Our clinics fit adults who have lost the left hand at the wrist, and many of them can't pay for a commercial powered hand.
We need a low-cost 3D-printed electronic prosthetic hand, worked by the muscles of the forearm.

1. Volume: 50 a year. Materials and bought parts up to €300 a hand, without the armband; tooling up to €3,000 in all.
2. Grips: round a can of 50 to 65 mm, thumb against the side of the index finger, and pointing. It holds 0.4 kg, in the palm or spread over the fingertips.
3. The hand closes fully within 2 s. A grip stays held if the power goes, and nothing moves at switching on.
4. Size: palm at most 100 mm wide without the thumb and 45 mm thick; at most 300 mm from the fingertips to the rear of the wrist mount.
5. Mass: 490 g with battery and armband.
6. Control: our eight-channel muscle-signal armband, 93 g, with its own cells and a Bluetooth Low Energy link.
7. Fit: a limb or socket 55 mm wide at the wrist and 75 mm in diameter at the forearm; 25 mm webbing.
8. Wrist: the wearer sets it by hand, 25° either way. It stays there with the full load and survives a 50 N push on the back of the knuckles.
9. Supply: 7.4 V, for 7 hours at 30 grasps an hour. One switch stops everything, and a blocked digit must not overheat.
10. Use: indoors, dry, 0 to 40 °C. Clinics exchange a digit or a drive with hand tools and without soldering.
11. Maker: a small prototype workshop with a mill, a lathe, saws, a laser cutter, a bench moulding press, an electronics bench and filament printers for rigid plastics. Outside suppliers do sheet metal, casting, resin and powder printing, and standard parts.

**Design reasoning**

## What a fingertip has to carry

Spread over the fingertips, 0.4 kg asks less than 1 N of each digit; I design for 0.1 kg, or 1 N, at every tip. The middle finger is 43 + 26 + 29 = 98 mm long, so its knuckle needs about 0.10 N m for the load, plus whatever opens the finger again. The other hard case is the 50 N push: 88 mm ahead of the wrist it makes 4.4 N m.

Pointing and the thumb grip need the index and thumb to move apart from the rest.

## Where the motors go

| Choice | Taken | Alternative | Why it loses |
|---|---|---|---|
| Place | in the palm | on the forearm | Cords 10 mm off the wrist's axis would shift 8.7 mm over 50° of wrist travel, out of a 30 mm stroke |
| Number | one a digit | three, with one for the outer three fingers | Three cords at 44 N on a 3.4 mm winding radius need 0.45 N m; a motor 12 x 10 mm in section stalls at 0.24 N m |
| Direction | shafts across the hand | side by side along it | Five 12.4 mm pockets with 1.6 mm walls need 72 mm; the cavity narrows from about 69 to 46 mm |
| Joints | elastic hinges | pins and return springs | 14 pins and 14 springs against 14 hinges, which do both jobs |

The motors lie at five stations along the palm, each with its own cord lane. The module is 16.4 mm thick with its cover plate, which leaves room for the circuit board behind it.

## Joints that open by themselves

Each hinge is a TPU web. The knuckle's is 2 mm thick and free over 8 mm; at 80° its skin stretches by 1.0 × 1.40 / 8 = 17.5 %. The middle joints' webs, 1.65 mm thick and free over 5.2 mm, stretch more: 0.825 × 1.57 / 5.2 = 25 % at 90°. TPU breaks only beyond 300 %, but how long the webs last at 30 × 7 = 210 bends a day is to be tested. The price is cord pull: I estimate 4 to 6.4 N to close a digit against its hinges, still to be tested. Webs a fifth thicker would take up to 6.4 × 1.2³ = 11 N.

The cord runs 7.2 to 10 mm below the knuckles, but 4.3 mm below the last finger joints. A finger therefore closes from its knuckle and lays its pads on the object. The palm is hollowed to a 30 mm radius, so that fingers reach round a can.

## Cord pull against load

The controller limits a motor to 0.15 N m: 0.15 / 0.0034 = 44 N on the drum. The cord's turns leave about four fifths, 35 N.

| Digit | Knuckle needs: 1 N at the tip + 6.4 N for the hinges | Has |
|---|---|---|
| Index | 0.16 N m | 0.35 N m |
| Middle | 0.16 N m | 0.35 N m |
| Ring | 0.15 N m | 0.30 N m |
| Little | 0.13 N m | 0.25 N m |
| Thumb | 0.12 N m | 0.34 N m |

A ball bearing at the drum's outer end takes two thirds of the pull, about 30 N, off the gearbox's bush. A closed chamber leaves 0.3 mm round the drum's rims, under half the cord's 0.8 mm, so slack turns can't fall off.

With the power off, I estimate that the 298:1 gearbox and its motor hold 0.09 N m, or 26 N of cord. The ring and little fingers need about 18 N; with knuckle webs of 2.4 mm they would need 23 N, too near the limit.

## A wrist that holds, then gives way

Disc springs press a rubber washer on each side with 350 N. At a friction of 0.5 and a mean radius of 5.9 mm, both hold 2 × 0.5 × 350 × 0.0059 = 2.1 N m; damp and settled, I estimate 1.4 N m. The load at full reach asks 0.77 N m and the hand itself about 0.2.

A 50 N push overcomes that and turns the wrist onto its stops. Each stop finger then takes (4.4 − 1.4) / 2 = 1.5 N m, or 83 N at 18 mm from the pivot. At its 2.6 x 11 mm root that is 83 × 9 / 52 = 14 MPa. The fingers swing in covered pockets, away from the skin.

## Twenty printed pieces, two moulds

Twenty different rigid pieces would need twenty moulds, far beyond €3,000. At 50 a year they are printed. Our printers take no elastomer, so the hinges get the tooling money: two small moulds make 700 pieces a year.

| Pieces | Material | Process | What it asks of the shape |
|---|---|---|---|
| Palm | ABS | printed standing on its wrist end | knuckles and cord bores need no support |
| Gauntlet (wrist mount) | ABS | printed upside down | layers run along its 5 mm arms |
| 14 digit segments | PLA | printed | pad seats with sloping ends |
| 14 hinges | TPU, 95 Shore A | injection moulded | one constant profile; a sliding pin for the screw hole |
| 15 grip pads | NBR, 1.5 mm | laser-cut | flat blanks; the curved ones bend as they are glued |
| Motor housing, plate | PETG | printed | pockets open upward; snap arms bend along the layers |
| 5 spools | aluminium 6061 | turned, drilled, milled | bearing seat and M2 thread in one piece |
| 2 pivot sleeves | brass | sawn tube | the wrist bears on them, not on screw threads |
| Carrier board | FR4 | routed, soldered | follows the palm's window |
| Battery case, lid | PETG | printed | strap tunnel upright while printing |

The gauntlet is printed on a flat foot, 43 mm wide, that stands 2 mm above the bridge's arch. A foot 5 mm taller would add 5 g and do no more.

## Bought electronics and their wires

The cost limit favours stock parts: five N20-class gearmotors with encoders, three dual driver modules, a small controller and a Bluetooth module on one carrier. A 6 V converter feeds the motors. Stalled, one draws 6 / (9 + 1.8) = 0.56 A; its own resettable fuse trips from 0.37 A.

Each motor has a six-wire plug. Its lead lies in a loop on the housing's roof, so the board lifts 50 mm to reach the plugs. Two supply leads pass inside a gauntlet arm to the battery on the forearm. Encoder counts are kept in memory, so the controller knows each digit's place when it wakes. The converter is soldered flat beside the radio, along the track to the drivers. It gives 1.8 A, and 3 A for moments, against 1.7 A for five working motors and 5 × 0.56 = 2.8 A for five stalled ones. Each fuse lies at its motor's row of pads, and the memory beside the controller. The parts that measure the motors' currents, the multiplexer, the shift register and the supply's suppressor are still to be placed on the carrier, and its tracks laid out.

## Building and mending it

Segments and hinges slide together from the side until catches close. A tongue on each knuckle hinge enters the palm and is kept by one screw. Motors, spools and knotted cords go into the housing, the plate closes it, and the module snaps into the palm while the cords are led through the digits and tied in the fingertips. Board, gauntlet, battery and armband follow.

To change a digit, untie its cord and take out one screw. To change a drive, untie all five cords, lift the board, pull the plugs, free the module with a small blade and remove the plate's four screws.

## Check against the brief

| Need | Verdict |
|---|---|
| Cost | not costed; printing, stock modules and only two moulds serve it, but the parts must be summed against €300 and the moulds against €3,000 before release |
| Can, thumb grip, pointing | to be tested on cans; separate drives allow all three, but whether the thumb reaches the index finger's side is to be worked out from the model |
| 0.4 kg | met by calculation: at least 2.4 N at every outstretched tip; round a can to be tested, where I expect 4 fingers × 2.4 N × 2 sides × 0.6 friction = 11.5 N against 3.9 N |
| Closing in 2 s | met by calculation: 1.4 turns at 60 rpm, plus 0.2 s for 5 mm of slack, is 1.6 s |
| Grip without power | to be tested; it needs 18 of 26 N |
| Still at switching on | to be tested with the control software |
| Size | met: palm 87 mm wide and 39 mm thick over the USB socket; length at most 271 mm |
| 490 g | missed: about 390 g hand + 93 g armband + 74 g battery = 557 g |
| Armband | radio fitted; pairing to be tested |
| Fit | met: 61 mm between the arms' upper rims, 38 mm saddle radius, slots and tunnel for 25 mm webbing |
| Wrist setting | met: 30° either way; holding 1.4 N m against about 1.0 to be tested |
| 50 N push | missed if only the bridge is held, as the gauntlet's shoulders are then near their limit; otherwise to be tested |
| 7 hours | met by estimate with a new pack: 850 mAh × 0.85 / 90 mA = 8 h; aged below 87 % of its capacity it gives less than 7 h, so the current is to be measured and the pack's renewal planned |
| Switch, blocked digit | switch met: rated 6 A, it breaks the pack's lead, which carries 2.5 A with five motors stalled; fuse trip time to be tested |
| Indoor use | not shown: PLA softens only near 55 °C, but its creep at 40 °C, the stiffer hinges' pull at 0 °C and a hot cup against the digits are to be tested, and if PLA gives, the segments need a more heat-resistant plastic; board and joints are open, and PLA would soften in a hot car, of which the wearer must be warned |
| Exchange | met, with hand tools and plugs |

The thumb's base is fixed at an angle, so it can't meet a fingertip point to point. A digit forced open while the power is off must be given its zero again. Straps, liner and socket are still to be made for each wearer.

## A grip that may slip, thin shoulders and 67 g too many

A power cut mustn't drop a hot drink. The thin webs leave the ring and little fingers 26 − 18 = 8 N in hand, but they open the digits more weakly, and whether fully is to be tested. If a gearbox still slips in the test, each motor needs a small brake at its tail, as there is no room beside the spools.

The gauntlet's shoulders must be thicker. By how much is to be worked out for a hold at the bridge alone, where a 50 N push, 88 + 54 = 142 mm away, loads the two with 7.1 N m.

To lose 557 − 490 = 67 g, and what the shoulders and the carrier's missing parts add, palm and digit segments must be printed hollower, weighed and tested for strength.

The model that follows has neither the thicker shoulders, nor the hollower prints, nor the carrier's missing parts yet. All three hold up its release to wearers, as do the costing and the tests named in the table, above all that of the grip without power; the weight doesn't hold up bench trials.

design.py (build123d, millimetres) builds the pieces and their assembly, and ends with product, the parts list, where each made piece names the folder of its shop programs. Its other words: bodies: what moves as one, the first standing still; joins: how the copies of a body hold; joints: a tree, each at 0 in the pose drawn; holds_by: the pair that keeps a setting, or hand, or load; stops: copies that meet at the end of a range; couples: gears, screws, belts and cables; cables: drawn only; order: each copy with the way it comes from, and how far; show: about six seconds of the product at work; stands: false if it is held, hung or bolted down; mounted: what a wall, door or bench holds; flexes: a piece that bends as the hinge; in_place: wound, tied or threaded where it sits; yearly: how many are made in a year; spec: the ratings, loads, sizes and flows of such a product; drives: what moves each axis; tools: tool points with their payload. Part 1 of 3:

FILE: design.py
"""Myoelectric hand: a printed left hand whose five digits bend at elastic hinges, each curled by a cord from a gearmotor in the palm."""
import functools
import math
from typing import NamedTuple

from build123d import *


# Sizes are in the hand's frame: origin between the wrist pivots, X toward the thumb, Y toward the fingers, Z out of the back of the hand.
WRIST_HEIGHT = 203.4
HAND = Pos(0, 0, WRIST_HEIGHT) * Rot(90, 0, 0)
LOW = (Align.CENTER, Align.CENTER, Align.MIN)
HIGH = (Align.CENTER, Align.CENTER, Align.MAX)


# ---- Digits
class Digit(NamedTuple):
    root: tuple  # middle of the base hinge
    fan: float  # toward the thumb
    pitch: float  # toward the palm
    roll: float
    bends: tuple  # curl of each joint as drawn; the first is twice the angle between the base hinge and the base segment
    lengths: tuple
    widths: tuple  # at each joint and near the tip
    heights: tuple
    travel: tuple  # whole range of each joint
    back: float  # the share of that range that the cord has already wound in; the hinges spring open by it


FINGER_TRAVEL, THUMB_TRAVEL = (80, 90, 60), (60, 70)
DIGITS = {
    "Index": Digit((29.5, 101, 2), 7, 27, -6, (32, 16, 13), (38, 26.5, 27), (20.5, 19.5, 17.5, 16.5), (25, 19.5, 17.5, 16), FINGER_TRAVEL, 0.2),
    "Middle": Digit((7.5, 97, 4.5), 0, 14, -6, (24, 30, 35), (43, 26, 29), (20.5, 19.5, 18, 16), (25, 20, 16.5, 15), FINGER_TRAVEL, 0.2),
    "Ring": Digit((-13.5, 95, 3), 0, 33, -6, (48, 24, 26), (43, 27, 27), (19, 18, 16.5, 15), (21, 18, 16, 14), FINGER_TRAVEL, 0.3),
    "Little": Digit((-33.5, 84.5, 3), 1, 24, -6, (24, 10, 13), (37, 21.5, 24.5), (17.5, 16, 15.5, 14), (18, 16, 15, 13), FINGER_TRAVEL, 0.15),
    "Thumb": Digit((65.5, 50, -11), 34, 24, 62, (0, 4), (33.5, 27), (23, 20, 19), (24, 20, 17.5), THUMB_TRAVEL, 0),
}
SEGMENT_FULLNESS = 2.5  # 2 would be an ellipse
# (share of the length, share of the size) along each kind of segment
SWELL = {
    "base": [(0, 0.9), (0.04, 0.97), (0.11, 1), (0.25, 0.99), (0.45, 0.97), (0.65, 1.01), (0.8, 1.04), (0.9, 1.03), (0.96, 0.99), (1, 0.92)],
    "middle": [(0, 0.9), (0.05, 0.97), (0.15, 1.01), (0.35, 1.03), (0.6, 1.03), (0.82, 1.02), (0.94, 0.99), (1, 0.93)],
    "tip": [(0, 0.91), (0.05, 0.97), (0.15, 1.01), (0.35, 1.02), (0.55, 1.01), (0.7, 0.96), (0.82, 0.85), (0.91, 0.67), (0.97, 0.42), (1, 0.12)],
}
ROOT_DROP = 2  # a base segment's middle lies this far below its hinge
BEVEL_GAP = 0.3  # left between a palm-side bevel and the hinge's middle plane
NAIL_DEPTH, NAIL_AT, NAIL_LENGTH, NAIL_WIDTH = 0.7, 0.67, 0.58, 0.82  # the last three are shares of the tip's length and width
CORD_D, CORD_BORE = 0.8, 2.2
# How far the cord runs below a hinge. The lever shrinks toward the tip, so that a finger closes from its knuckle and lays its pads on the object.
BASE_CORD_ARM, CORD_ARM, TIP_CORD_ARM = 0.4, 0.28, 4.3  # the first two are shares of the joint's height
KNOT_HOLES, KNOT_Z = ((8.3, 3), (12.9, 2.2)), -3.4  # (y, diameter): the cord loops through both and its knot lies in the first


class Hinge(NamedTuple):
    width: float
    bead: float
    core: float  # the hollow in a bead
    reach: float  # from the middle to a bead's centre
    web: float
    free: float  # from the middle to where the slot grips the web
    face: float  # from the middle to a segment's end face


# In TPU of 95 Shore A, 4 to 6.4 N in the cord closes a digit against its hinges. Thicker webs would leave the gearboxes too little to hold a grip without power.
BASE_HINGE = Hinge(13, 5.8, 3, 7.5, 2, 4, 3)
JOINT_HINGE = Hinge(11, 5, 2, 5.5, 1.65, 2.6, 0.8)
BEAD_GRIP, HINGE_LEAD_IN, SLOT_PLAY, SLOT_FLARE = 0.1, 0.3, 0.25, 20  # a bead is squeezed so much and slides in from the side, soaped, with 30 to 65 N
# In the mouth of each seat a catch stands on the back wall. The hollow bead flattens up its ramp and springs out behind its square face.
CATCH_H, CATCH_LAND, CATCH_RAMP = 0.8, 0.4, 30
# A base hinge ends in a tongue that slips into the palm; a keeper screw from the gripping side passes through it, beside the cord.
TONGUE_T, TONGUE_L, TONGUE_PLAY, TONGUE_LEAD_IN = 4, 7, 0.2, 1
KEEPER_AT, KEEPER_HOLE, KEEPER_SEAT, KEEPER_L, KEEPER_ROOM, TAPPING_PILOT = (4.3, -7.5), 2.3, -4.5, 9.5, 4.7, 1.75
KEEPER_SIDE = {"Index": 1, "Middle": -1, "Ring": 1, "Little": 1, "Thumb": 1}


class Pad(NamedTuple):
    width: float
    flat: float  # length of the flat part
    radius: float = 0  # of the glued face where it curves on; negative in a hollow
    angle: float = 0


# Grip pads of rubber sheet, glued to the gripping side
PADS = {"Base": Pad(9, 12), "Middle": Pad(9, 7), "Tip": Pad(9, 0, 10, 60), "Thumb": Pad(13, 0, 10, 60)}
PAD_T, PAD_CORNER, PAD_SINK = 1.5, 2, 0.8
PAD_CURL = 10  # a tip's pad begins this far from its end

# ---- Palm
PALM_BACK, PALM_FRONT, PALM_REAR, PALM_FULLNESS = 13.5, -24, -7, 2.6  # PALM_FRONT is the gripping side
GRIP_FLAT = 1.2  # taken off the gripping side to widen its flat
# Before the heel the gripping side is scooped out, so that the fingers reach round a can and press it into the heel
SCOOP_Z, SCOOP_Y, SCOOP_R, SCOOP_HALF, SCOOP_WALL = -17.5, 66, 30, 50, 2
PALM_PAD, PALM_PAD_X = Pad(46, 11, -SCOOP_R, 32), 3
# Stations round the palm: (x, y, z) of its widest line, (x, y) where it meets the flat back, (x, y) where it meets the flat front
PALM = [
    ((33, -12, -3), (18, -12), (19, -12)),
    ((35, 2, -3), (22, 2), (21, 2)),
    ((40, 20, -5), (27, 20), (24, 20)),
    ((43.5, 40, -6), (31, 40), (27, 40)),
    ((43.5, 61, -4), (32, 61), (26, 58)),
    ((43.2, 78, -1), (32, 78), (24, 70)),
    ((42.9, 92, 2), (32.5, 88), (22, 77)),
    ((42.9, 102, 5), (35, 95), (21, 80)),
    ((40.5, 106, 6), (35, 96.5), (20, 81)),
    ((36.5, 101, 6), (32, 94.5), (19, 81.5)),
    ((30, 98, 7), (29, 94.5), (17, 82)),
    ((23.5, 100, 7), (23.5, 95.5), (15, 82)),
    ((19, 105, 8), (19, 98.5), (13, 82)),
    ((14.5, 99.5, 8), (14.5, 95.5), (10, 82)),
    ((8, 94.5, 8), (8, 92), (6, 81.5)),
    ((1.5, 97, 8), (2, 93), (2, 81)),
    ((-3, 102, 8), (-3, 96), (-2, 80.5)),
    ((-7.5, 96.5, 8), (-7.5, 92), (-6, 80)),
    ((-13, 92.5, 7), (-12.5, 89), (-10, 79)),
    ((-17.5, 95.5, 7), (-16, 89.5), (-13, 78)),
    ((-21, 100.5, 7), (-19.5, 92.5), (-16, 77)),
    ((-24.5, 94, 7), (-23, 88), (-18, 75.5)),
    ((-27.5, 85, 6), (-26, 81), (-20, 74)),
    ((-33, 82, 6), (-29, 78), (-22, 72)),
    ((-38, 83.5, 5), (-31, 77.5), (-23, 70)),
    ((-41, 86, 2), (-32, 77), (-24, 68)),
    ((-42.7, 81, 0), (-32, 74), (-25, 65)),
    ((-43, 70, -1), (-31.5, 66), (-26, 59)),
    ((-43, 54, -2), (-31, 53), (-27, 49)),
    ((-41.5, 35, -2), (-29.5, 35), (-26, 34)),
    ((-37, 16, -3), (-25.5, 16), (-23, 16)),
    ((-34.5, 1, -3), (-22, 1), (-21, 1)),
    ((-33, -12, -3), (-19, -12), (-19, -12)),
]
# Thumb boss, from the thumb into the palm: (x, y) of its front edge, (x, y) of its rear edge, lowest and highest z
BOSS = [((53, 58), (66, 32), -22.5, 1.5), ((47, 60), (56, 20), -22.5, 3.5), ((42, 62), (46, 10), -22, 6), ((30, 63), (30, 1), -20, 9)]
BOSS_END, BOSS_REACH, BOSS_FULLNESS, BOSS_BLEND = (24, 25), 0.2, 2.3, 9
KNUCKLE_PLAY = 0.8  # round a digit as it curls
# Cheeks and ridges that would run out thinner than a bead are cut back: x from, x to and the (y, z) outline of the cut
BLUNTED = [
    (38, 46, [(107, 5), (102.5, -3), (98.5, -7), (91, -11), (86, -19), (108, -19)]),
    (-46, -38, [(88, 0), (81, 0), (77, -5), (77, -19), (88, -19)]),
    (-24, -19, [(90, -7), (88, -7), (85.3, -9), (85.3, -25), (90, -25)]),
]
# The board's window: right side, front and left side, each a smooth line, with round front corners
WINDOW = [[(22.5, -9), (28, 15), (32.8, 39), (35.4, 61), (35.4, 77)], [(30.5, 82), (18, 82), (4, 80), (-11, 77.2), (-31, 70.5)], [(-35, 65), (-34.8, 55), (-32.3, 37), (-27.6, 16), (-24, -9)]]
WINDOW_FLARE = 1.03  # from the ledge to the rim

# ---- Gauntlet and wrist
WRIST_TRAVEL, WRIST_POSE = 30, 12
GAUNTLET = HAND * Rot(-WRIST_POSE, 0, 0)
ARM_OUT, ARM_IN, ARM_TOP, LUG_R, LUG_CROWN = 38, 33, 9, 11, 2
ARCH_SPRING, ARCH_TOP, ARCH_UNDER = 5, 22, 15.5  # the arms' 5 mm wall runs on round the arch, and thickens toward the foot
ARM_EDGE, ARM_CORNER, BLOCK_BLEND, LIP, LIP_END = 1.2, 6, 6, 1.5, -16
BRIDGE_FRONT, BRIDGE_REAR, BRIDGE_SWEEP, SWEEP_TOP = -54, -75.5, -34, 21  # the last two are where an arm begins to rise into the bridge, and how high
ARM_PROFILE = [(BRIDGE_REAR, 17.5), (-66, 6), (-51, -12), (0, -8)]  # (y, z) of the rear and lower edge
BLOCK_TOP, BLOCK_FOOT, BLOCK_HALF = 24, 24, 21.6  # the flat foot on which the gauntlet is printed: height, half width in the arch and at its top
STRAP_SLOT = (-33, -1.5, 32, 3.4)  # y, z, length, width
PIVOT_SEAT, PIVOT_LENGTH, TIP_HOLE = 39.2, 16, 3.4  # the screw stands 1.3 beyond its lock nut's ring and ends 0.5 short of the motor housing
PIVOT_SLEEVE, PIVOT_HOLE = (4, 3.2, 8), 4.2  # outside, bore, length; lug and palm bear on it, not on the thread, and it is 0.6 short of the washers
PIVOT_WASHER = (7, 3.2, 0.5)  # outside, bore, thickness; one under the springs and one under the nut
# The springs are greased, so that the turning lug drags the screw with 0.06 N m; the lock ring and the loaded thread hold 0.16 N m.
DISC_SPRING, DISC_FITTED = (8, 3.2, 0.5), 0.55  # DIN 2093, 0.7 high when free; two in series press with 350 N and take up what rubber and plastic settle
WASHER_SEAT = PIVOT_SEAT - 2 * DISC_FITTED - PIVOT_WASHER[2]
NUT_FLATS, NUT_H, NUT_SEAT, NUT_PLAY, WASHER_SLOT = 5.5, 4, 28.5, 0.2, 1.2  # nut and washer slide into a slot from the palm's rear
# A harder push turns the wrist, which is how the wearer sets it, and ends on the stops.
FRICTION_WASHER, FRICTION_GAP, SPIGOT_H = (16, 6, 1.5), 1.3, 0.7
PAD_X = ARM_IN - FRICTION_GAP
# Each lug has a stop finger that points forward and swings in a covered pocket in the palm's flank, away from the skin. What a 50 N push on the knuckles
# leaves after the washers' friction, 1.5 N m a side, is about 100 N on a finger's flank, 13 to 18 mm from the pivot.
STOP_ROOT, STOP_TIP, STOP_DROP = (9, 5.5), (19, 3.8), 25  # (distance from the pivot, half width); the angle toward the gripping side
STOP_CORNER, STOP_BLEND, STOP_RELIEF = 1, 6, (0.4, 1.2)  # the pocket stands off the first share of a flank, by so much at its root
STOP_IN, STOP_T, STOP_PLAY, WASHER_BULGE = 32, 2.6, 0.3, 0.6
CHEEK_X, CHEEK_RIM, CHEEK_EDGE = 36.1, 4, 3.5  # where the flank falls away, a low cheek covers the pocket

# ---- Boards
GRID, BOARD_T, BOARD_TOP, BOARD_PLAY = 2.54, 1.6, 8, 0.4
BOARD_Z = BOARD_TOP - BOARD_T
GRID_Y = 0.31  # of grid row 0
HEADER_H, PIN_D, PIN_HOLE, PIN_TAIL = 2.5, 0.7, 1, 1.2
BOARD_SCREW, BOARD_SCREW_HOLE, SPACER_D, SPACER_H = (-2, 43), 2.7, 5, 5
DRIVER_SIZE, CONTROLLER_SIZE, RADIO_SIZE, RADIO_T = (20, 20.4), (17.8, 43.2), (15.2, 38.5), 0.8
DRIVER_AT = [(column * GRID, GRID_Y + 23.5 * GRID) for column in (-7, 1, 9)]
CONTROLLER_AT = (5 * GRID, GRID_Y + 7 * GRID)
RADIO_AT = (-3.5 * GRID, GRID_Y + 7 * GRID)
# Pins count anticlockwise from the front left
DRIVER_PINS = [(-3 * GRID, (3.5 - k) * GRID) for k in range(8)] + [(3 * GRID, (k - 3.5) * GRID) for k in range(8)]
CONTROLLER_PINS = [(-3 * GRID, (7 - k) * GRID) for k in range(15)] + [(3 * GRID, (k - 7) * GRID) for k in range(15)]
RADIO_PINS = [((k - 2.5) * GRID, 7 * GRID) for k in range(6)]
LEAD_PADS = {name: [((column - k) * GRID, GRID_Y + row * GRID) for k in range(6)] for name, (column, row) in {"Little": (-6, 18), "Ring": (-3, 17), "Middle": (6, 18), "Index": (12, 18), "Thumb": (11, 16)}.items()}
SUPPLY_PADS = [(column * GRID, GRID_Y + 5 * GRID) for column in (-5, -4)]
TIE_AT, TIE_PITCH, TIE_HOLE, TIE_BAND = (-11.4, 6), 6.8, 2.8, (2.5, 1)  # under the radio a cable tie straps the supply leads to the board
TIE_HOLES = [(TIE_AT[0] + side * TIE_PITCH / 2, TIE_AT[1]) for side in (-1, 1)]
# The motors' supply runs along the little finger's edge to the drivers, in a track for the 2.8 A of five stalled motors
POWER_WAY, POWER_WIDTH = [(-15.2, 15.5), (-24.5, 15.5), (-29.7, 37), (-31.4, 51.1), (-31.4, 65.3), (-27.8, 68.9)], 2.4
# Soldered flat on the carrier: the motors' converter, along that track; a fuse at the first pad of each motor's lead; and the memory, beside the controller
CONVERTER_SIZE, CONVERTER_AT = (11, 17, 1.2), (-22.6, 32.5)
MOTOR_FUSE_SIZE, MOTOR_FUSE_AT = (3.2, 1.6, 0.8), [(LEAD_PADS[name][0][0], LEAD_PADS[name][0][1] + 2.3) for name in DIGITS]
MEMORY_SIZE, MEMORY_AT = (6, 4.9, 1.7), (25.6, 27)

# ---- Motor module
HOUSING = [(-22.7, -3), (22.7, -3), (22.7, 3.5), (27.2, 13), (31.5, 36), (34.6, 58), (34.6, 75), (-16, 75), (-33.5, 66), (-33.5, 48), (-29.3, 27), (-24.8, 7), (-22.7, 3.5)]
HOUSING_TOP, HOUSING_PLAY, PLATE_T = BOARD_Z - SPACER_H, 0.3, 2
MOTOR_W, MOTOR_H, GEARBOX_L, CAN_L, MOTOR_L, MOTOR_PLAY = 12, 10, 9, 15, 30, 0.2
SHAFT_D, SHAFT_FLAT, SHAFT_L, BUSH_D, BUSH_L = 3, 1, 10, 4, 0.7  # N20 gearmotor: 3 mm D-shaft, 2.5 over the flat
# The encoder's board lies on the motor's tail and runs out past it, under the whole of its socket
ENCODER_T, ENCODER_BELOW, ENCODER_ABOVE, ENCODER_PLAY = 1.2, 4.8, 9, 0.5
MAGNET, MAGNET_GAP, HALL, HALL_AT = (8, 2.8), 1.6, (2.9, 1.6, 1.1), (2.8, -2.8)
SOCKET, SOCKET_FOOT = (8, 4.3, 2.9), 4.4  # JST SH, six ways, side entry, 6.3 high with its plug
TAIL_AT = GEARBOX_L + CAN_L
SOCKET_AT = TAIL_AT + ENCODER_T + SOCKET[2] / 2
PLUG_NOSE, PLUG_HEAD, PLUG_KEY, PLUG_GRIP = (6.2, 3, 1.7), (7, 2, 2.8), (0.6, 0.3), 0.05
PLUG = Pos(0, SOCKET_FOOT + SOCKET[1], -SOCKET_AT)
MOTOR_Z = -8
HOUSING_BOTTOM = MOTOR_Z - MOTOR_H / 2
HOLLOW_DEPTH, HOLLOW_RIM, HOLLOW_RIBS = 5, 2, (-10, 10)
MOTORS = {"Index": (28, 67, 1), "Middle": (11.5, 34.2, 1), "Ring": (-16.4, 5, -1), "Little": (-27, 53, -1), "Thumb": (21, 19.6, 1)}  # x of the cord, y of the shaft, the way it points
SPOOL_D, HUB_L, DRUM_D, DRUM_L, FLANGE_T, SHOULDER_L, SPOOL_GAP = 11, 4.6, 6, 2.8, 0.8, 0.3, 1.8
RIM_L = HUB_L + DRUM_L + FLANGE_T
SPOOL_END_PLAY, SPOOL_LEAD_IN, SHAFT_IN, PLATE_HOLE = 0.4, 0.3, 4, 2.4
# Each spool turns in a closed chamber, the housing above and a cradle of the plate below. The gap round its rims is under half the cord's thickness,
# so that slack turns stay on the drum, the knot stays in its pocket, and no lead reaches the spool.
SPOOL_PLAY, CRADLE_W, CRADLE_DROP, CRADLE_PLAY, CRADLE_LEAD_IN = 0.3, 13.2, 1.2, 0.2, 0.4  # a cradle's horns end CRADLE_DROP below the shaft
CHAMBER_R, CHAMBER_L = SPOOL_D / 2 + SPOOL_PLAY, RIM_L + 2 * SPOOL_END_PLAY
BEARING, BEARING_PRESS, BEARING_PLAY = (8, 5, 2.5), 0.004, 0.1  # MR85 on a k5 seat at the spool's outer end; it takes two thirds of the cord's pull off the gearbox
JOURNAL_AT = RIM_L + SHOULDER_L
SPOOL_L = JOURNAL_AT + BEARING[2]
CORD_AT = SPOOL_GAP + HUB_L + DRUM_L / 2  # from the gearbox's face
SET_SCREW_D, SET_SCREW_L, SET_SCREW_AT = 2, 4, 2
KNOT_POCKET_D, KNOT_FLOOR, EYE_D, EYE_AT = 3, 2.8, 1, 3.8  # the cord passes from the drum through an eye in the hub; its knot, too thick for the eye, lies in a pocket opposite the set screw
WINDING_R = (DRUM_D + CORD_D) / 2
# Each cord runs in a closed passage, aimed at its knuckle. It turns only to climb over the motors before it, or round the thumb's guide pin.
PASSAGE_D, CREST_Z, CREST_R, RELIEF_D = 2, -1.8, 20, 2.4
CRESTS = {"Middle": [(11.5, 45.5), (11, 73)], "Ring": [(-17.7, 14), (-16, 60)]}
THUMB_TURN, GUIDE_D, GUIDE_L = 30.5, 3, 10
PLATE_SCREWS = [(-17, 43.6), (22, 53), (22, 39), (-20.6, 19.6)]
SNAPS = [(4, 0.2, 0.95), (10, 0.85, 0.1)]  # side of the housing, and the shares of it at which the arm starts and ends
SNAP_T, SNAP_SLOT, BARB, BARB_L, BARB_Z = 2, 1.2, 1.1, 4, -5
BARB_ROOM, OVERTRAVEL = 4.8, 0.5  # the module sinks this much further for its barbs to catch; the board's screw draws it back up
FLOOR_Z = HOUSING_BOTTOM - PLATE_T - OVERTRAVEL
PRY_NOTCH = (3, 1, 2.4)  # length, depth, height: a small blade frees the arm here
SUPPLY_D, LEAD_D, LEAD_BEND = 1.8, 0.65, 2
SUPPLY_X, SUPPLY_Z = (-16, -11), BOARD_Z - SUPPLY_D / 2  # the supply leads lie flat under the board and leave through two notches
# Each motor's lead lies in a loop on the housing's closed roof, so that the board lifts 50 mm and the plugs are reached: its height, and its way from the plug to the pads
LEAD_LOOPS = {
    "Index": (3.3, [(-16, 66), (-21, 61), (-15, 57), (0, 59), (17, 60), (24, 54)]),
    "Middle": (3.3, [(-13, 33), (-5, 27), (3, 23), (9, 29)]),
    "Ring": (1.8, [(7, 5), (-10, 5), (-18.5, 13), (-17, 29)]),
    "Little": (2.5, [(17, 54), (22, 61), (15, 67), (3, 64), (-6, 57), (-16, 57), (-21.5, 52)]),
    "Thumb": (2.5, [(-4, 17), (3, 12.5), (15, 13.5), (21.5, 22)]),
}
LEAD_BEAD = (2.4, 1.5)  # width, height: silicone adhesive over each row of solder joints takes the wires' pull and bending
INSERT_L = 4
# At 6 V; N m at stall and at the controller's limit of 0.43 A, which a motor sees only while its grip closes. Then it is shorted, and the friction
# of motor and gearbox holds 0.09 N m with no current; 0.05 A (0.02 W) makes up the rest.
MOTOR_RPM, STALL_TORQUE, LIMIT_TORQUE = 75, 0.24, 0.15
MOTOR_OHMS, SERIES_OHMS = 9, 1.8  # stalled; bridge, shunt and cold polyfuse. Whatever the program does, they leave 0.56 A and 0.2 N m
PEAK_TORQUE = STALL_TORQUE * MOTOR_OHMS / (MOTOR_OHMS + SERIES_OHMS)
LOADED_SPEED, CORD_EFFICIENCY = 0.8, 0.8  # share of the idle speed while a digit closes, and of the pull that the cord's turns leave

# ---- Armband
ARMBAND = HAND * Pos(9, -151, 17) * Rot(0, 0, 17) * Rot(-41, 0, 0) * Rot(0, 17, 0)
PODS, POD, POD_CORNER, BAND_R, BAND_TAPER = 8, (21, 45, 10), 1.5, 40.5, 4
FRAME_WALL, FRAME_H, LINK_T, LINK_H, LINK_WAIST = 1.8, 8, 1.6, 6.8, 3
CLIP_W, CLIP_T, CLIP_PEG = 3.6, 1.4, 1.5
ELECTRODE, ELECTRODE_PITCH, POD_GROOVE = (10, 9, 1), 13, (2, 1)

# ---- Battery, strapped along the far side of the forearm: X toward the hand, Z away from the skin
CASE, CASE_WALL, CASE_CORNER, LID_T = (82, 34.5, 21.2), 1.6, 3, 2
SADDLE_R, FLOOR_T = 38, 5  # the underside is hollow, like the forearm
BATTERY = GAUNTLET * Pos(4, -103, -8) * Rot(0, 215, 0) * Pos(0, 0, SADDLE_R) * Rot(0, 0, 90)
STRAP_TUNNEL, STRAP_Z = (27, 2.2), 1.2  # for a 25 mm strap; the floor above it is closed
PACK, PACK_X = (55, 30, 14), -6.7
FOAM = (50, 25, 3)  # squeezed under the lid, it holds the pack and lets it swell by a tenth
PARTITION_X, LEAD_NOTCH = 22.1, (5, 5)  # keeps the cells off the terminals; their leads pass through the notch
CASE_SCREWS, CASE_BOSS = [(-37.6, 0), (37.6, -1)], 5.5
SWITCH_BODY, SWITCH_PLAY, SWITCH_GUARD = (13.4, 8.4, 11), 0.25, (18, 13, 3.5)
SWITCH = Pos(30.3, CASE[1] / 2, 13) * Rot(-90, 0, 0)
FUSE, FUSE_AT = (10, 12, 3), (29, -9, FLOOR_T)
# XT30 connector, 10.2 x 5.2 with poles 5 apart; the socket takes the hand's plug or the charger's. It lies between a lip and a shoulder, under the lid.
CONNECTOR, NOSE, POLES, SOCKET_L, PLUG_L, CUP_L = (5.2, 10.2), (3.9, 8.8, 5.8), (-2.5, 2.5), 3.6, 10.7, 3
SOCKET_LIP, SOCKET_PLAY = 1, 0.15
OUTLET = Pos(CASE[0] / 2 - SOCKET_LIP, -9.5, CASE[2] - CONNECTOR[0] / 2 - SOCKET_PLAY) * Rot(0, 90, 0)


# ---------------------------------------------------------------- frames and helpers
def spot(place, x=0, y=0, z=0):
    return (place * Pos(x, y, z)).position


def way(place, x=0, y=0, z=0):
    return (spot(place, x, y, z) - spot(place)).normalized()


def tan(degrees):
    return math.tan(math.radians(degrees))


def segment_frame(name, k):
    """Segment k of a digit, in the hand's frame: origin on its rear hinge, Y along it."""
    d = DIGITS[name]
    if k == 0:
        return Pos(*d.root) * Rot(0, 0, -d.fan) * Rot(-d.pitch, 0, 0) * Rot(0, d.roll, 0)
    return segment_frame(name, k - 1) * Pos(0, d.lengths[k - 1], 0) * Rot(-d.bends[k], 0, 0)


def hinge_frame(name, k):
    """The hinge behind segment k lies halfway between the two pieces that it joins."""
    return segment_frame(name, k) * Rot(DIGITS[name].bends[k] / 2, 0, 0)


def segment_kind(name, k):
    return "base" if k == 0 else "tip" if k == len(DIGITS[name].lengths) - 1 else "middle"


def hinge_size(k):
    return JOINT_HINGE if k else BASE_HINGE


def preload(name, k):
    """How far hinge k is bent as drawn; with the cord paid out, the joint opens by this."""
    return DIGITS[name].travel[k] * DIGITS[name].back


def curl(name, k):
    """How much further joint k curls."""
    return DIGITS[name].travel[k] - preload(name, k)


def slot_frame(name, k, side):
    """The slot before (-1) or beyond (1) hinge k, in that hinge's frame, turned about the middle of its grip so that the hinge is straight when the digit is open.
    The hinge is drawn flat, a few tenths into the two places of each slot that bend it."""
    hinge = hinge_size(k)
    middle = side * (hinge.free + (TONGUE_L if (k, side) == (0, -1) else hinge.reach - hinge.free) / 2)
    return Pos(0, middle, 0) * Rot(-side * preload(name, k) / 2, 0, 0) * Pos(0, -middle, 0)


def keeper_frame(name):
    """Under a keeper screw's head, Z toward its driver."""
    return hinge_frame(name, 0) * slot_frame(name, 0, -1) * Pos(KEEPER_SIDE[name] * KEEPER_AT[0], KEEPER_AT[1], KEEPER_SEAT) * Rot(180, 0, 0)


def cord_arm(name, k):
    return TIP_CORD_ARM if k == 2 else (CORD_ARM if k else BASE_CORD_ARM) * DIGITS[name].heights[k]


def cord_mouth(name, k, side):
    """Where the cord's bore opens in the bevel before (-1) or beyond (1) hinge k, in that hinge's frame."""
    arm = cord_arm(name, k)
    return 0, side * (BEVEL_GAP + arm * tan(curl(name, k) / 2)), -arm


def oval(plane, width, height, fullness):
    """A closed superellipse on the plane."""
    turns = [math.radians(15 * k - 90) for k in range(24)]
    radii = [(abs(math.cos(t)) ** fullness + abs(math.sin(t)) ** fullness) ** (-1 / fullness) for t in turns]
    points = [plane.from_local_coords((width / 2 * r * math.cos(t), height / 2 * r * math.sin(t))) for t, r in zip(turns, radii)]
    return Face(Wire(Edge.make_spline(points, periodic=True, parameters=list(range(25)))))


def across(place, x):
    """The plane of a side view, at x: its own x is the place's Y, its own y the place's Z."""
    return Plane(spot(place, x), x_dir=way(place, y=1), z_dir=way(place, x=1))


def outline(plane, corners):
    return Face(Wire.make_polygon([plane.from_local_coords(c) for c in corners]))


def bore(start, end, d=CORD_BORE, past=3):
    along = (end - start).normalized()
    return Solid.make_cylinder(d / 2, (end - start).length + 2 * past, Plane(start - along * past, z_dir=along))


def flared_slot(hinge, side, half, end):
    """The corners of a slot that grips from the free web to its end; its mouth flares so that the web bends freely."""
    flare = half + (hinge.free + hinge.face) * tan(SLOT_FLARE)
    edge = [(side * end, half), (side * hinge.free, half), (-side * hinge.face, flare)]
    return (edge + [(y, -z) for y, z in reversed(edge)])[::side]


@functools.cache
def keyhole(hinge, side):
    """The room for a bead and its half of the web: closed toward -side, open toward side, where the catch stands behind the hinge's end."""
    end, back = hinge.width / 2 + SLOT_PLAY, hinge.reach + (hinge.bead - BEAD_GRIP) / 2
    catch = [(end, back + 1), (end, back - CATCH_H), (end + CATCH_LAND, back - CATCH_H), (end + CATCH_LAND + (CATCH_H + 1) / tan(CATCH_RAMP), back + 1)]
    with BuildPart() as room:
        with BuildSketch(Plane.YZ.offset(-side * end)):
            Polygon(*flared_slot(hinge, side, hinge.web / 2, hinge.reach), align=None)
            with Locations((side * hinge.reach, 0)):
                Circle((hinge.bead - BEAD_GRIP) / 2)
        extrude(amount=30, dir=(side, 0, 0))
        extrude(outline(Plane.XY, [(side * x, side * y) for x, y in catch]), amount=hinge.bead, both=True, mode=Mode.SUBTRACT)
    return room.part


def pad_layer(pad, top=0, bottom=-PAD_T):
    """A layer in a pad's outline. The glued face is z = 0, flat before y = 0 and curved beyond it."""
    with BuildPart() as layer:
        with BuildSketch(Plane.XZ) as section:
            with Locations((0, (top + bottom) / 2)):
                Rectangle(pad.width, top - bottom)
        if pad.flat:
            extrude(section.sketch, amount=pad.flat)
        if pad.angle:
            revolve(section.sketch, Axis((0, 0, pad.radius), (pad.radius, 0, 0)), pad.angle)
        ends = [face for face in layer.faces() if abs(face.area - pad.width * (top - bottom)) < 0.01]
        fillet([edge for face in ends for edge in face.edges() if abs(edge.center().X) > pad.width / 4], PAD_CORNER)
    return layer.part


def pad_room(pad):
    """What a segment loses to seat its pad; the ends slope, to print without support."""
    with BuildPart() as room:
        with BuildSketch(Plane.YZ):
            with BuildLine():
                start = (-pad.flat - SLOT_PLAY, 0)
                if pad.angle:
                    Line(start, (0, 0))
                    seat = JernArc((0, 0), (1, 0), pad.radius, pad.angle + 2)
                    end = (seat @ 1).X, (seat @ 1).Y
                else:
                    end = SLOT_PLAY, 0
                    Line(start, end)
                Polyline(end, (end[0] + 5, end[1] - 5), (end[0] + 5, -6), (start[0] - 6, -6), start)
            make_face()
        extrude(amount=15, both=True)
    return room.part


def bevel(plane, travel, side):
    """What a segment loses on its palm side, so that the joint can curl through its travel."""
    return outline(plane, [(-side * 10, 0), (side * BEVEL_GAP, 0), (side * (BEVEL_GAP + 20 * tan(travel / 2)), -20), (-side * 10, -20)])


# ---------------------------------------------------------------- digits
def segment_skin(name, k):
    d, kind = DIGITS[name], segment_kind(name, k)
    start, end = hinge_size(k).face, d.lengths[k] - (0 if kind == "tip" else JOINT_HINGE.face)
    lip = d.bends[k + 1] / 2 if kind == "middle" else 0  # the back reaches forward over the last joint
    sections = []
    for t, swell in SWELL[kind]:
        place = Pos(0, start + (end - start) * t, -ROOT_DROP * (1 - t) * (k == 0)) * Rot(-lip * t, 0, 0)
        width, height = ((sizes[k] + (sizes[k + 1] - sizes[k]) * t) * swell for sizes in (d.widths, d.heights))
        sections.append(oval(Plane(spot(place), x_dir=(1, 0, 0), z_dir=way(place, y=-1)), width, height, SEGMENT_FULLNESS))
    return sections


def nail(name):
    """A shallow, crowned recess on the back of a tip."""
    d = DIGITS[name]
    length, width, height = d.lengths[-1], d.widths[-1] * NAIL_WIDTH, d.heights[-1]
    with BuildPart() as recess:
        with BuildSketch(Plane.XY.offset(height / 10)):
            with Locations((0, length * NAIL_AT)):
                RectangleRounded(width, length * NAIL_LENGTH, width / 3)
        extrude(amount=height)
        loft([Pos(0, 0, -NAIL_DEPTH) * s for s in segment_skin(name, len(d.lengths) - 1)], mode=Mode.SUBTRACT)
    return recess.part


def underside(name, k, y):
    """The z of a segment's palm side, y along it."""
    points = [section.outer_wire().position_at(0) for section in segment_skin(name, k)]
    a, b = next((a, b) for a, b in zip(points, points[1:]) if b.Y >= y)
    return a.Z + (b.Z - a.Z) * (y - a.Y) / (b.Y - a.Y)


def pad_kind(name, k):
    return "Thumb" if (name, k) == ("Thumb", 1) else segment_kind(name, k).title()


def pad_frame(name, k):
    """The pad of segment k, in that segment's frame; a flat one lies midway between the two bevels."""
    d, length, flat = DIGITS[name], DIGITS[name].lengths[k], PADS[pad_kind(name, k)].flat
    if segment_kind(name, k) == "tip":
        return Pos(0, length - PAD_CURL, underside(name, k, length - PAD_CURL) + PAD_SINK)
    rear_bevel, front_bevel = (-underside(name, k, length * share) * tan((curl(name, j) + d.bends[j]) / 2) for j, share in ((k, 0.35), (k + 1, 0.7)))
    y = (rear_bevel + length - front_bevel + flat) / 2
    rear, front = underside(name, k, y - flat), underside(name, k, y)
    return Pos(0, y, front + PAD_SINK) * Rot(math.degrees(math.atan2(front - rear, flat)), 0, 0)


def segment(name, k):
    """The rear slot opens toward the thumb and the front slot away from it; in each the bead lies between the closed end and a catch."""
    d, tip, pad = DIGITS[name], segment_kind(name, k) == "tip", PADS[pad_kind(name, k)]
    rear = Rot(d.bends[k] / 2, 0, 0)
    front = None if tip else Pos(0, d.lengths[k], 0) * Rot(-d.bends[k + 1] / 2, 0, 0)
    cord_in = spot(rear, *cord_mouth(name, k, 1))
    with BuildPart() as piece:
        loft(segment_skin(name, k))
        add(pad_frame(name, k) * pad_layer(pad, 3, -0.5))
        add(pad_frame(name, k) * pad_room(pad), mode=Mode.SUBTRACT)
        extrude(bevel(across(rear, 0), curl(name, k), 1), amount=20, both=True, mode=Mode.SUBTRACT)
        add(rear * slot_frame(name, k, 1) * keyhole(hinge_size(k), 1), mode=Mode.SUBTRACT)
        if tip:
            add(nail(name), mode=Mode.SUBTRACT)
            add(bore(cord_in - Vector(0, 2, 0), Vector(0, KNOT_HOLES[1][0], KNOT_Z), past=0.6), mode=Mode.SUBTRACT)
            for y, size in KNOT_HOLES:
                with Locations((0, y, KNOT_Z)):
                    Cylinder(size / 2, 12, align=HIGH, mode=Mode.SUBTRACT)
        else:
            extrude(bevel(across(front, 0), curl(name, k + 1), -1), amount=20, both=True, mode=Mode.SUBTRACT)
            add(front * slot_frame(name, k + 1, -1) * keyhole(JOINT_HINGE, -1), mode=Mode.SUBTRACT)
            add(bore(cord_in, spot(front, *cord_mouth(name, k + 1, -1))), mode=Mode.SUBTRACT)
    return piece.part


def make_index_base():
    return segment("Index", 0)


def make_index_middle():
    return segment("Index", 1)


def make_index_tip():
    return segment("Index", 2)


def make_middle_base():
    return segment("Middle", 0)


def make_middle_middle():
    return segment("Middle", 1)


def make_middle_tip():
    return segment("Middle", 2)


def make_ring_base():
    return segment("Ring", 0)


def make_ring_middle():
    return segment("Ring", 1)


def make_ring_tip():
    return segment("Ring", 2)


def make_little_base():
    return segment("Little", 0)


def make_little_middle():
    return segment("Little", 1)


def make_little_tip():
    return segment("Little", 2)


def make_thumb_base():
    return segment("Thumb", 0)


def make_thumb_tip():
    return segment("Thumb", 1)


def flexure(hinge, tongue=False):
    """A web that bends between two hollow beads, or between a bead and a tongue. Moulded, as the shop prints no elastomer"""
    with BuildPart() as piece:
        with BuildSketch(Plane.YZ) as profile:
            Rectangle(2 * hinge.reach, hinge.web)
            if tongue:
                with Locations((-hinge.free, 0)):
                    Rectangle(TONGUE_L, TONGUE_T, align=(Align.MAX, Align.CENTER))
                chamfer(profile.vertices().group_by(Axis.X)[0], TONGUE_LEAD_IN)
            with Locations(*[(side * hinge.reach, 0) for side in ((1,) if tongue else (1, -1))]):
                Circle(hinge.bead / 2)
                Circle(hinge.core / 2, mode=Mode.SUBTRACT)
        extrude(amount=hinge.width / 2, both=True)
        ends = piece.faces().filter_by(Plane.YZ)
        chamfer([edge for face in ends for edge in face.outer_wire().edges()], HINGE_LEAD_IN)
        if tongue:
            with Locations(KEEPER_AT):
                Hole(KEEPER_HOLE / 2)
    return piece.part


def make_base_hinge():
    return flexure(BASE_HINGE, tongue=True)


def make_joint_hinge():
    return flexure(JOINT_HINGE)


def make_base_pad():
    return pad_layer(PADS["Base"])


def make_middle_pad():
    return pad_layer(PADS["Middle"])


def make_tip_pad():
    return pad_layer(PADS["Tip"])


def make_thumb_pad():
    return pad_layer(PADS["Thumb"])


def make_palm_pad():
    return pad_layer(PALM_PAD)


# ---------------------------------------------------------------- palm and gauntlet
def palm_ring(degrees):
    """The palm's outline at -90 (flat front), 0 (widest line), 90 (flat back) or between."""
    c, s = abs(math.cos(math.radians(degrees))), abs(math.sin(math.radians(degrees)))
    r = (c**PALM_FULLNESS + s**PALM_FULLNESS) ** (-1 / PALM_FULLNESS)
    points = []
    for (x, y, z), back, front in PALM:
        (fx, fy), fz = (back, PALM_BACK) if degrees > 0 else (front, PALM_FRONT)
        points.append(Vector(fx + (x - fx) * r * c, fy + (y - fy) * r * c, z + (fz - z) * r * s))
    steps = [0]
    for a, b in zip(PALM, PALM[1:]):
        steps.append(steps[-1] + math.dist(a[0], b[0]) ** 0.5)
    return Wire([Edge.make_spline(points, parameters=steps), Edge.make_line(points[-1], points[0])])


def boss_sections():
    end = hinge_frame("Thumb", 0) * Pos(0, BOSS_REACH, -ROOT_DROP)
    ahead = way(end, y=1)
    sections = [oval(Plane(spot(end), x_dir=Vector(0, 0, 1).cross(ahead), z_dir=ahead), *BOSS_END, BOSS_FULLNESS)]
    for front, rear, low, high in BOSS:
        front, rear = Vector(*front, (low + high) / 2), Vector(*rear, (low + high) / 2)
        plane = Plane((front + rear) / 2, x_dir=front - rear, z_dir=(front - rear).cross(Vector(0, 0, 1)))
        sections.append(oval(plane, (front - rear).length, high - low, BOSS_FULLNESS))
    return sections


def window(plane, flare=1):
    with BuildSketch(plane) as shape:
        with BuildLine():
            right, front, left = (Spline(*[(x * flare, y * flare) for x, y in side]) for side in WINDOW)
            for a, b in ((right, front), (front, left)):
                Spline(a @ 1, b @ 0, tangents=(a % 1, b % 0))
            Line(left @ 1, right @ 0)
        make_face()
    return shape.sketch


def housing_outline(plane, more=0):
    with BuildSketch(plane) as shape:
        Polygon(*HOUSING, align=None)
        if more:
            offset(amount=more, kind=Kind.INTERSECTION)
    return shape.sketch


def snap_frame(side, start, end):
    """At the free end of a snap arm, on the housing's side: X toward the arm's root, Y outward. Also the arm's length."""
    a, b = Vector(*HOUSING[side]), Vector(*HOUSING[(side + 1) % len(HOUSING)])
    root, tip = a + (b - a) * start, a + (b - a) * end
    outward = (b - a).cross(Vector(0, 0, 1))
    return Plane(tip, x_dir=root - tip, z_dir=(root - tip).cross(outward)), (root - tip).length


def cord_way(name):
    """The corners of a cord's way from the top of its drum to its knuckle."""
    x, y, _ = MOTORS[name]
    drum = Vector(x, y, MOTOR_Z + WINDING_R)
    turns = [Vector(x, THUMB_TURN, drum.Z)] if name == "Thumb" else [Vector(*at, CREST_Z) for at in CRESTS.get(name, [])]
    return [drum, *turns, spot(hinge_frame(name, 0), *cord_mouth(name, 0, -1))]


def cord_exit(name):
    """Where a cord leaves the housing and enters the palm."""
    *_, a, b = cord_way(name)
    for p, q in zip(HOUSING, HOUSING[1:]):
        side = Vector(*q) - Vector(*p)
        share = side.cross(Vector(*p) - a).Z / side.cross(b - a).Z
        point = a + (b - a) * share
        if 0 < share < 1 and 0 <= (point - Vector(*p)).dot(side) <= side.length**2:
            return point


def scoop(more=0):
    """What the gripping side loses before its heel."""
    with BuildPart() as hollow:
        with BuildSketch(Plane.YZ):
            with Locations((SCOOP_Y, SCOOP_Z - SCOOP_R)):
                Circle(SCOOP_R + more)
                Rectangle(2 * SCOOP_R, 2 * (SCOOP_R + more), align=(Align.MIN, Align.CENTER))
        extrude(amount=SCOOP_HALF, both=True)
    return hollow.part


def heel_hollow():
    """Under the module the heel is hollow, with a rim and two ribs that stiffen it."""
    with BuildPart() as hollow:
        with BuildSketch(Plane.XY.offset(FLOOR_Z)):
            add(housing_outline(Plane.XY, -HOLLOW_RIM))
            with Locations(*[(x, 0) for x in HOLLOW_RIBS]):
                Rectangle(HOLLOW_RIM, 200, mode=Mode.SUBTRACT)
        extrude(amount=-HOLLOW_DEPTH)
        add(scoop(SCOOP_WALL + 0.2), mode=Mode.SUBTRACT)
    return hollow.part


def knuckle_room(name):
    """The room that a base segment sweeps, in its hinge's frame: bounded by the bevel, and rounded like the segment at both ends of its travel."""
    d = DIGITS[name]
    inward = {"Index": -1, "Little": 1}.get(name, 0) * KNUCKLE_PLAY * 0.6  # neighbouring rooms run into each other; the outer cheeks stay
    near, slope, half = BASE_HINGE.face - KNUCKLE_PLAY, tan(curl(name, 0) / 2), d.widths[0] / 2 + 2 * KNUCKLE_PLAY - abs(inward)
    side_view = [(near, 45), (near, 0), (0, -near), (-BEVEL_GAP - near * slope, -near), (-BEVEL_GAP - 45 * slope, -45), (45, -45), (45, 45)]
    with BuildPart() as room:
        extrude(outline(Plane.YZ, side_view), amount=half + 2, both=True)
        for angle, side in ((curl(name, 0) - d.travel[0], 1), (curl(name, 0), -1)):
            with BuildSketch(Plane.XZ.rotated((-angle - d.bends[0] / 2, 0, 0))):
                with Locations((inward, side * (d.heights[0] / 2 + KNUCKLE_PLAY / 2 - 60) - ROOT_DROP)):
                    RectangleRounded(2 * half, 120, 0.9 * half)
            extrude(amount=80, both=True, mode=Mode.INTERSECT)
    return room.part


@functools.cache
def palm_skin():
    with BuildPart() as skin:
        add(Solid.make_loft([palm_ring(degrees) for degrees in range(-90, 91, 15)]))
        loft(boss_sections())
        fillet(skin.edges(Select.NEW), BOSS_BLEND)
        split(bisect_by=Plane.XZ.offset(-PALM_REAR), keep=Keep.BOTTOM)
        split(bisect_by=Plane.XY.offset(PALM_FRONT + GRIP_FLAT))
    return skin.part


def stop_flank(side, turn=0):
    """Root and tip (y, z) of a stop finger's lower (-1) or upper (1) flank, with the wrist turned so far."""
    return [Vector(y, side * half).rotate(Axis.Z, turn - STOP_DROP) for y, half in (STOP_ROOT, STOP_TIP)]


def stop_pocket(plane, relief=0, more=0):
    """What a stop finger sweeps; at each end of the wrist's travel the outer part of a flank lies on a straight side."""
    sides = []
    for side in (-1, 1):
        root, tip = stop_flank(side, side * WRIST_TRAVEL)
        along = (tip - root).normalized()
        mouth = [root + along.rotate(Axis.Z, side * 90) * relief, root + (tip - root) * STOP_RELIEF[0]] if relief else [root]
        sides.append([*mouth, tip + along * STOP_PLAY])
    low, high = sides
    with BuildSketch(plane) as fan:
        with BuildLine():
            Polyline(*high[::-1], (0, 0), *low)
            RadiusArc(low[-1], high[-1], -low[-1].length)
        make_face()
        if more:
            offset(amount=more)
    return fan.sketch


def cheek(side):
    """On the thumb's side the boss itself covers the pocket's upper half."""
    with BuildPart() as cover:
        extrude(stop_pocket(Plane.YZ.offset(side * CHEEK_X), more=CHEEK_RIM), amount=CHEEK_X - NUT_SEAT, dir=(-side, 0, 0))
        fillet(cover.faces().sort_by(Axis.X, reverse=side < 0)[-1].edges(), CHEEK_EDGE)
        if side > 0:
            split(bisect_by=Plane.XY, keep=Keep.BOTTOM)
    return cover.part

def make_palm():
    with BuildPart() as palm:
        add(palm_skin())
        add([cheek(side) for side in (1, -1)])
        # Window for the board, and the cavity for the motor module below its ledge
        loft([window(Plane.XY.offset(BOARD_Z)), window(Plane.XY.offset(PALM_BACK + 1), WINDOW_FLARE)], mode=Mode.SUBTRACT)
        extrude(housing_outline(Plane.XY.offset(FLOOR_Z), HOUSING_PLAY), amount=BOARD_Z - FLOOR_Z, dir=(0, 0, 1), mode=Mode.SUBTRACT)
        add(heel_hollow(), mode=Mode.SUBTRACT)
        add(scoop(), mode=Mode.SUBTRACT)
        with BuildSketch(Plane.XZ.offset(-PALM_REAR)):
            with Locations(*[(x, BOARD_Z) for x in SUPPLY_X]):
                SlotCenterToCenter(SUPPLY_D, SUPPLY_D + 0.4, rotation=90)
        extrude(amount=-5, mode=Mode.SUBTRACT)
        for snap in SNAPS:
            plane, _ = snap_frame(*snap)
            with Locations(Pos(0, 0, BARB_Z - BARB_ROOM / 2) * plane.location * Pos(BARB_L / 2, 0, 0)):
                Box(BARB_L + 2, 2 * (BARB + HOUSING_PLAY), BARB_ROOM, mode=Mode.SUBTRACT)
        # Knuckles: room to curl, a pocket for the hinge's tongue and the holes for its keeper screw
        for name in DIGITS:
            place, pocket = hinge_frame(name, 0), flared_slot(BASE_HINGE, -1, (TONGUE_T + TONGUE_PLAY) / 2, BASE_HINGE.free + TONGUE_L)
            add(place * knuckle_room(name), mode=Mode.SUBTRACT)
            extrude(outline(across(place * slot_frame(name, 0, -1), 0), pocket), amount=BASE_HINGE.width / 2 + SLOT_PLAY, both=True, mode=Mode.SUBTRACT)
            with Locations(keeper_frame(name)):
                Cylinder(TAPPING_PILOT / 2, KEEPER_L + 0.6, align=HIGH, mode=Mode.SUBTRACT)
            with BuildSketch(Plane(keeper_frame(name))):
                Circle(KEEPER_ROOM / 2)
                if name == "Thumb":  # so near the skin, the driver's way is an open channel
                    Rectangle(2 * KEEPER_ROOM, KEEPER_ROOM, align=(Align.MIN, Align.CENTER))
            extrude(amount=30, mode=Mode.SUBTRACT)
            # The cord's passage, and a flute in the cavity's wall where a tied cord lies while the module goes in or out
            add(bore(cord_exit(name), cord_way(name)[-1]), mode=Mode.SUBTRACT)
            with Locations(cord_exit(name) - Vector(0, 0, RELIEF_D / 2)):
                Cylinder(RELIEF_D / 2, BOARD_Z - cord_exit(name).Z + RELIEF_D / 2, align=LOW, mode=Mode.SUBTRACT)
        for start, end, corners in BLUNTED:
            extrude(outline(Plane.YZ.offset(start), corners), amount=end - start, dir=(1, 0, 0), mode=Mode.SUBTRACT)
        # Wrist: a pocket for each stop finger, a flat pad for each rubber washer, and a slot for its nut and washer
        for side in (1, -1):
            extrude(stop_pocket(Plane.YZ.offset(side * PAD_X), STOP_RELIEF[1]), amount=STOP_IN + STOP_T + STOP_PLAY - PAD_X, dir=(side, 0, 0), mode=Mode.SUBTRACT)
        for side in (Plane.YZ, Plane.YZ.rotated((0, 180, 0))):
            with BuildSketch(side.offset(PAD_X)):
                Circle(LUG_R + 0.6)
                for turn in (-WRIST_TRAVEL - 3, WRIST_TRAVEL + 3):
                    Rectangle(20, 2 * LUG_R, rotation=turn, align=(Align.MAX, Align.CENTER))
            extrude(amount=20, mode=Mode.SUBTRACT)
            with Locations(side.offset(PAD_X)):
                Hole(PIVOT_HOLE / 2, PAD_X - NUT_SEAT)
                Hole(TIP_HOLE / 2, PAD_X - PIVOT_SEAT + PIVOT_LENGTH + 2)
            with BuildSketch(side.offset(NUT_SEAT)):
                RegularPolygon((NUT_FLATS + NUT_PLAY) / 2, 6, major_radius=False)
                Rectangle(-PALM_REAR, NUT_FLATS + NUT_PLAY, align=(Align.MAX, Align.CENTER))
            extrude(amount=-NUT_H - NUT_PLAY, mode=Mode.SUBTRACT)
            with BuildSketch(side.offset(NUT_SEAT + PIVOT_WASHER[2])):
                Circle(PIVOT_WASHER[0] / 2 + NUT_PLAY)
                Rectangle(-PALM_REAR, PIVOT_WASHER[0] + 2 * NUT_PLAY, align=(Align.MAX, Align.CENTER))
            extrude(amount=-WASHER_SLOT, mode=Mode.SUBTRACT)
    return palm.part


def make_gauntlet():
    with BuildPart() as gauntlet:
        # The arch and its printing foot, as seen from the elbow
        with BuildSketch(Plane.XZ) as arch:
            with Locations((0, ARCH_SPRING)):
                Ellipse(ARM_OUT, ARCH_TOP - ARCH_SPRING)
                Rectangle(2 * ARM_OUT, 25, align=(Align.CENTER, Align.MAX))
                Ellipse(ARM_IN, ARCH_UNDER - ARCH_SPRING, mode=Mode.SUBTRACT)
                Rectangle(2 * ARM_IN, 25, align=(Align.CENTER, Align.MAX), mode=Mode.SUBTRACT)
            Polygon((-BLOCK_FOOT, ARCH_UNDER + 1), (BLOCK_FOOT, ARCH_UNDER + 1), (BLOCK_HALF, BLOCK_TOP), (-BLOCK_HALF, BLOCK_TOP), align=None)
            fillet(arch.vertices().filter_by_position(Axis.Y, ARCH_UNDER + 0.5, ARCH_TOP), BLOCK_BLEND)
        extrude(amount=-BRIDGE_REAR + 1)
        # Cut to the side view
        with BuildSketch(Plane.YZ) as side_view:
            with BuildLine():
                Polyline((BRIDGE_FRONT, SWEEP_TOP), (BRIDGE_FRONT, BLOCK_TOP + 1), (BRIDGE_REAR, BLOCK_TOP + 1), *ARM_PROFILE, (0, ARM_TOP), (BRIDGE_SWEEP, ARM_TOP))
                TangentArc((BRIDGE_SWEEP, ARM_TOP), (BRIDGE_FRONT, SWEEP_TOP), tangent=(-1, 0))
            make_face()
            fillet([corner for corner in side_view.vertices() if corner.X < BRIDGE_SWEEP - 1 and corner.Y < BLOCK_TOP], ARM_CORNER)
        extrude(amount=ARM_OUT + 1, both=True, mode=Mode.INTERSECT)
        # Ease the rims of the arms and the arch, outside and toward the skin
        flanks = [edge for face in gauntlet.faces() if face.geom_type == GeomType.EXTRUSION or abs(face.normal_at().X) > 0.1 for edge in face.edges()]
        fillet([edge for edge in flanks if flanks.count(edge) == 1 and edge.center().Y < -1 and edge.center().Z < BLOCK_TOP - 0.1], ARM_EDGE)
        # The arms' upper rims curl inward; toward the lugs they run out, to pass the palm
        with BuildSketch(Plane.XY):
            Polygon((-STOP_IN, 1), (-STOP_IN, LIP_END), (LIP - STOP_IN, BRIDGE_SWEEP), (STOP_IN - LIP, BRIDGE_SWEEP), (STOP_IN, LIP_END), (STOP_IN, 1), align=None)
        extrude(amount=ARCH_UNDER, mode=Mode.SUBTRACT)
        # Crowned lugs, each with its stop finger, a cup and a spigot for its rubber washer, and the pivot hole
        for side in (1, -1):
            with BuildSketch(Plane.XY):
                with BuildLine():
                    Polyline((side * (ARM_OUT + LUG_CROWN), 0), (side * STOP_IN, 0), (side * STOP_IN, LUG_R), (side * (ARM_IN + 2), LUG_R))
                    Spline((side * (ARM_IN + 2), LUG_R), (side * (ARM_OUT + 0.4), LUG_R - 3), (side * (ARM_OUT + LUG_CROWN), 0), tangents=((side, 0), (0, -1)))
                make_face()
            revolve(axis=Axis.X)
            with BuildSketch(Plane.YZ.offset(side * STOP_IN)) as finger:
                Circle(LUG_R - STOP_PLAY)
                Polygon(*stop_flank(-1), *stop_flank(1)[::-1], align=None)
                fillet([finger.vertices().sort_by_distance(stop_flank(flank)[0])[0] for flank in (-1, 1)], STOP_BLEND)
                fillet(finger.vertices().sort_by_distance((0, 0))[-2:], STOP_CORNER)
            extrude(amount=side * STOP_T)
            with Locations(Pos(side * ARM_IN, 0, 0) * Rot(0, side * 90, 0)):
                Cylinder(FRICTION_WASHER[0] / 2 + WASHER_BULGE, FRICTION_GAP, align=HIGH, mode=Mode.SUBTRACT)
                Cylinder(FRICTION_WASHER[1] / 2, SPIGOT_H, align=HIGH)
            with Locations(Pos(side * (ARM_OUT + LUG_CROWN), 0, 0) * Rot(0, side * 90, 0)):
                CounterBoreHole(PIVOT_HOLE / 2, DISC_SPRING[0] / 2 + 0.25, ARM_OUT + LUG_CROWN - WASHER_SEAT, 10)
        # Slots for a 25 mm strap
        with BuildSketch(Plane.YZ):
            with Locations(STRAP_SLOT[:2]):
                SlotOverall(*STRAP_SLOT[2:])
        extrude(amount=ARM_OUT + 1, both=True, mode=Mode.SUBTRACT)
    return gauntlet.part


# ---------------------------------------------------------------- motor module
def motor_frame(name):
    """Origin on the gearbox's face, Z along the shaft, Y toward the board."""
    x, y, side = MOTORS[name]
    return Plane((x - side * CORD_AT, y, MOTOR_Z), x_dir=(0, side, 0), z_dir=(side, 0, 0)).location


def spool_frame(name):
    return motor_frame(name) * Pos(0, 0, SPOOL_GAP)


def guide_spot():
    """The thumb's guide pin stands inside its cord's turn."""
    a, b, c = (Vector(p.X, p.Y) for p in cord_way("Thumb"))
    radius = (GUIDE_D + CORD_D) / 2
    return b.X + radius, b.Y - radius * tan((b - a).get_angle(c - b) / 2)


def passage(name):
    """The cord runs on the floor of its bore."""
    corners = cord_way(name)
    with BuildPart() as room:
        with BuildLine() as line:
            if len(corners) == 2:
                Line(*corners)
            else:
                FilletPolyline(*corners, radius=(GUIDE_D + CORD_D) / 2 if name == "Thumb" else CREST_R)
        ahead = corners[1] - corners[0]
        with BuildSketch(Plane(corners[0], x_dir=Vector(0, 0, 1).cross(ahead), z_dir=ahead)):
            with Locations((0, -CORD_D / 2)):
                Circle(PASSAGE_D / 2, align=(Align.CENTER, Align.MIN))
        sweep(path=line.wire())
    return room.part


def compartment():
    """The room for one motor and its spool, open toward the retaining plate."""
    wide = MOTOR_W + 2 * MOTOR_PLAY
    with BuildPart() as room:
        with BuildSketch(Plane.XY.offset(-MOTOR_L - MOTOR_PLAY)):
            Rectangle(wide, MOTOR_H)
        extrude(amount=MOTOR_L + 2 * MOTOR_PLAY)
        # Shoulders beside the can keep the gearbox from sliding back
        with BuildSketch(Plane.XY.offset(-GEARBOX_L - MOTOR_PLAY)):
            Rectangle(wide, MOTOR_H, align=(Align.CENTER, Align.MIN))
            Circle(wide / 2 + 0.1, mode=Mode.SUBTRACT)
        extrude(amount=-CAN_L + 1, mode=Mode.SUBTRACT)
        with BuildSketch():
            Circle(BUSH_D / 2 + MOTOR_PLAY)
            Rectangle(BUSH_D + 2 * MOTOR_PLAY, MOTOR_H / 2, align=(Align.CENTER, Align.MAX))
        extrude(amount=SPOOL_GAP)
        # The upper half of the spool's chamber, and the room for the plate's cradle
        with BuildSketch(Plane.XY.offset(SPOOL_GAP - SPOOL_END_PLAY)):
            Circle(CHAMBER_R)
            Rectangle(2 * CHAMBER_R, CHAMBER_R, align=(Align.CENTER, Align.MAX))
            with Locations((0, CRADLE_PLAY - CRADLE_DROP)):
                Rectangle(CRADLE_W + 2 * CRADLE_PLAY, CHAMBER_R, align=(Align.CENTER, Align.MAX))
        extrude(amount=CHAMBER_L)
        # The bearing's seat; the cord pulls across the slot and toward its closed end
        with BuildSketch(Plane.XY.offset(SPOOL_GAP + RIM_L)):
            Circle((BEARING[0] + BEARING_PLAY) / 2)
            Rectangle(BEARING[0] + BEARING_PLAY, MOTOR_H / 2, align=(Align.CENTER, Align.MAX))
        extrude(amount=SPOOL_L - RIM_L + MOTOR_PLAY)
        # Slots through the roof for the encoder's board and its socket
        for at, width, length in ((TAIL_AT + ENCODER_T / 2, wide, ENCODER_T), (SOCKET_AT, SOCKET[0] + 2 * ENCODER_PLAY, SOCKET[2])):
            with Locations((0, 0, -at)):
                Box(width, 24, length + 2 * ENCODER_PLAY)
    return room.part
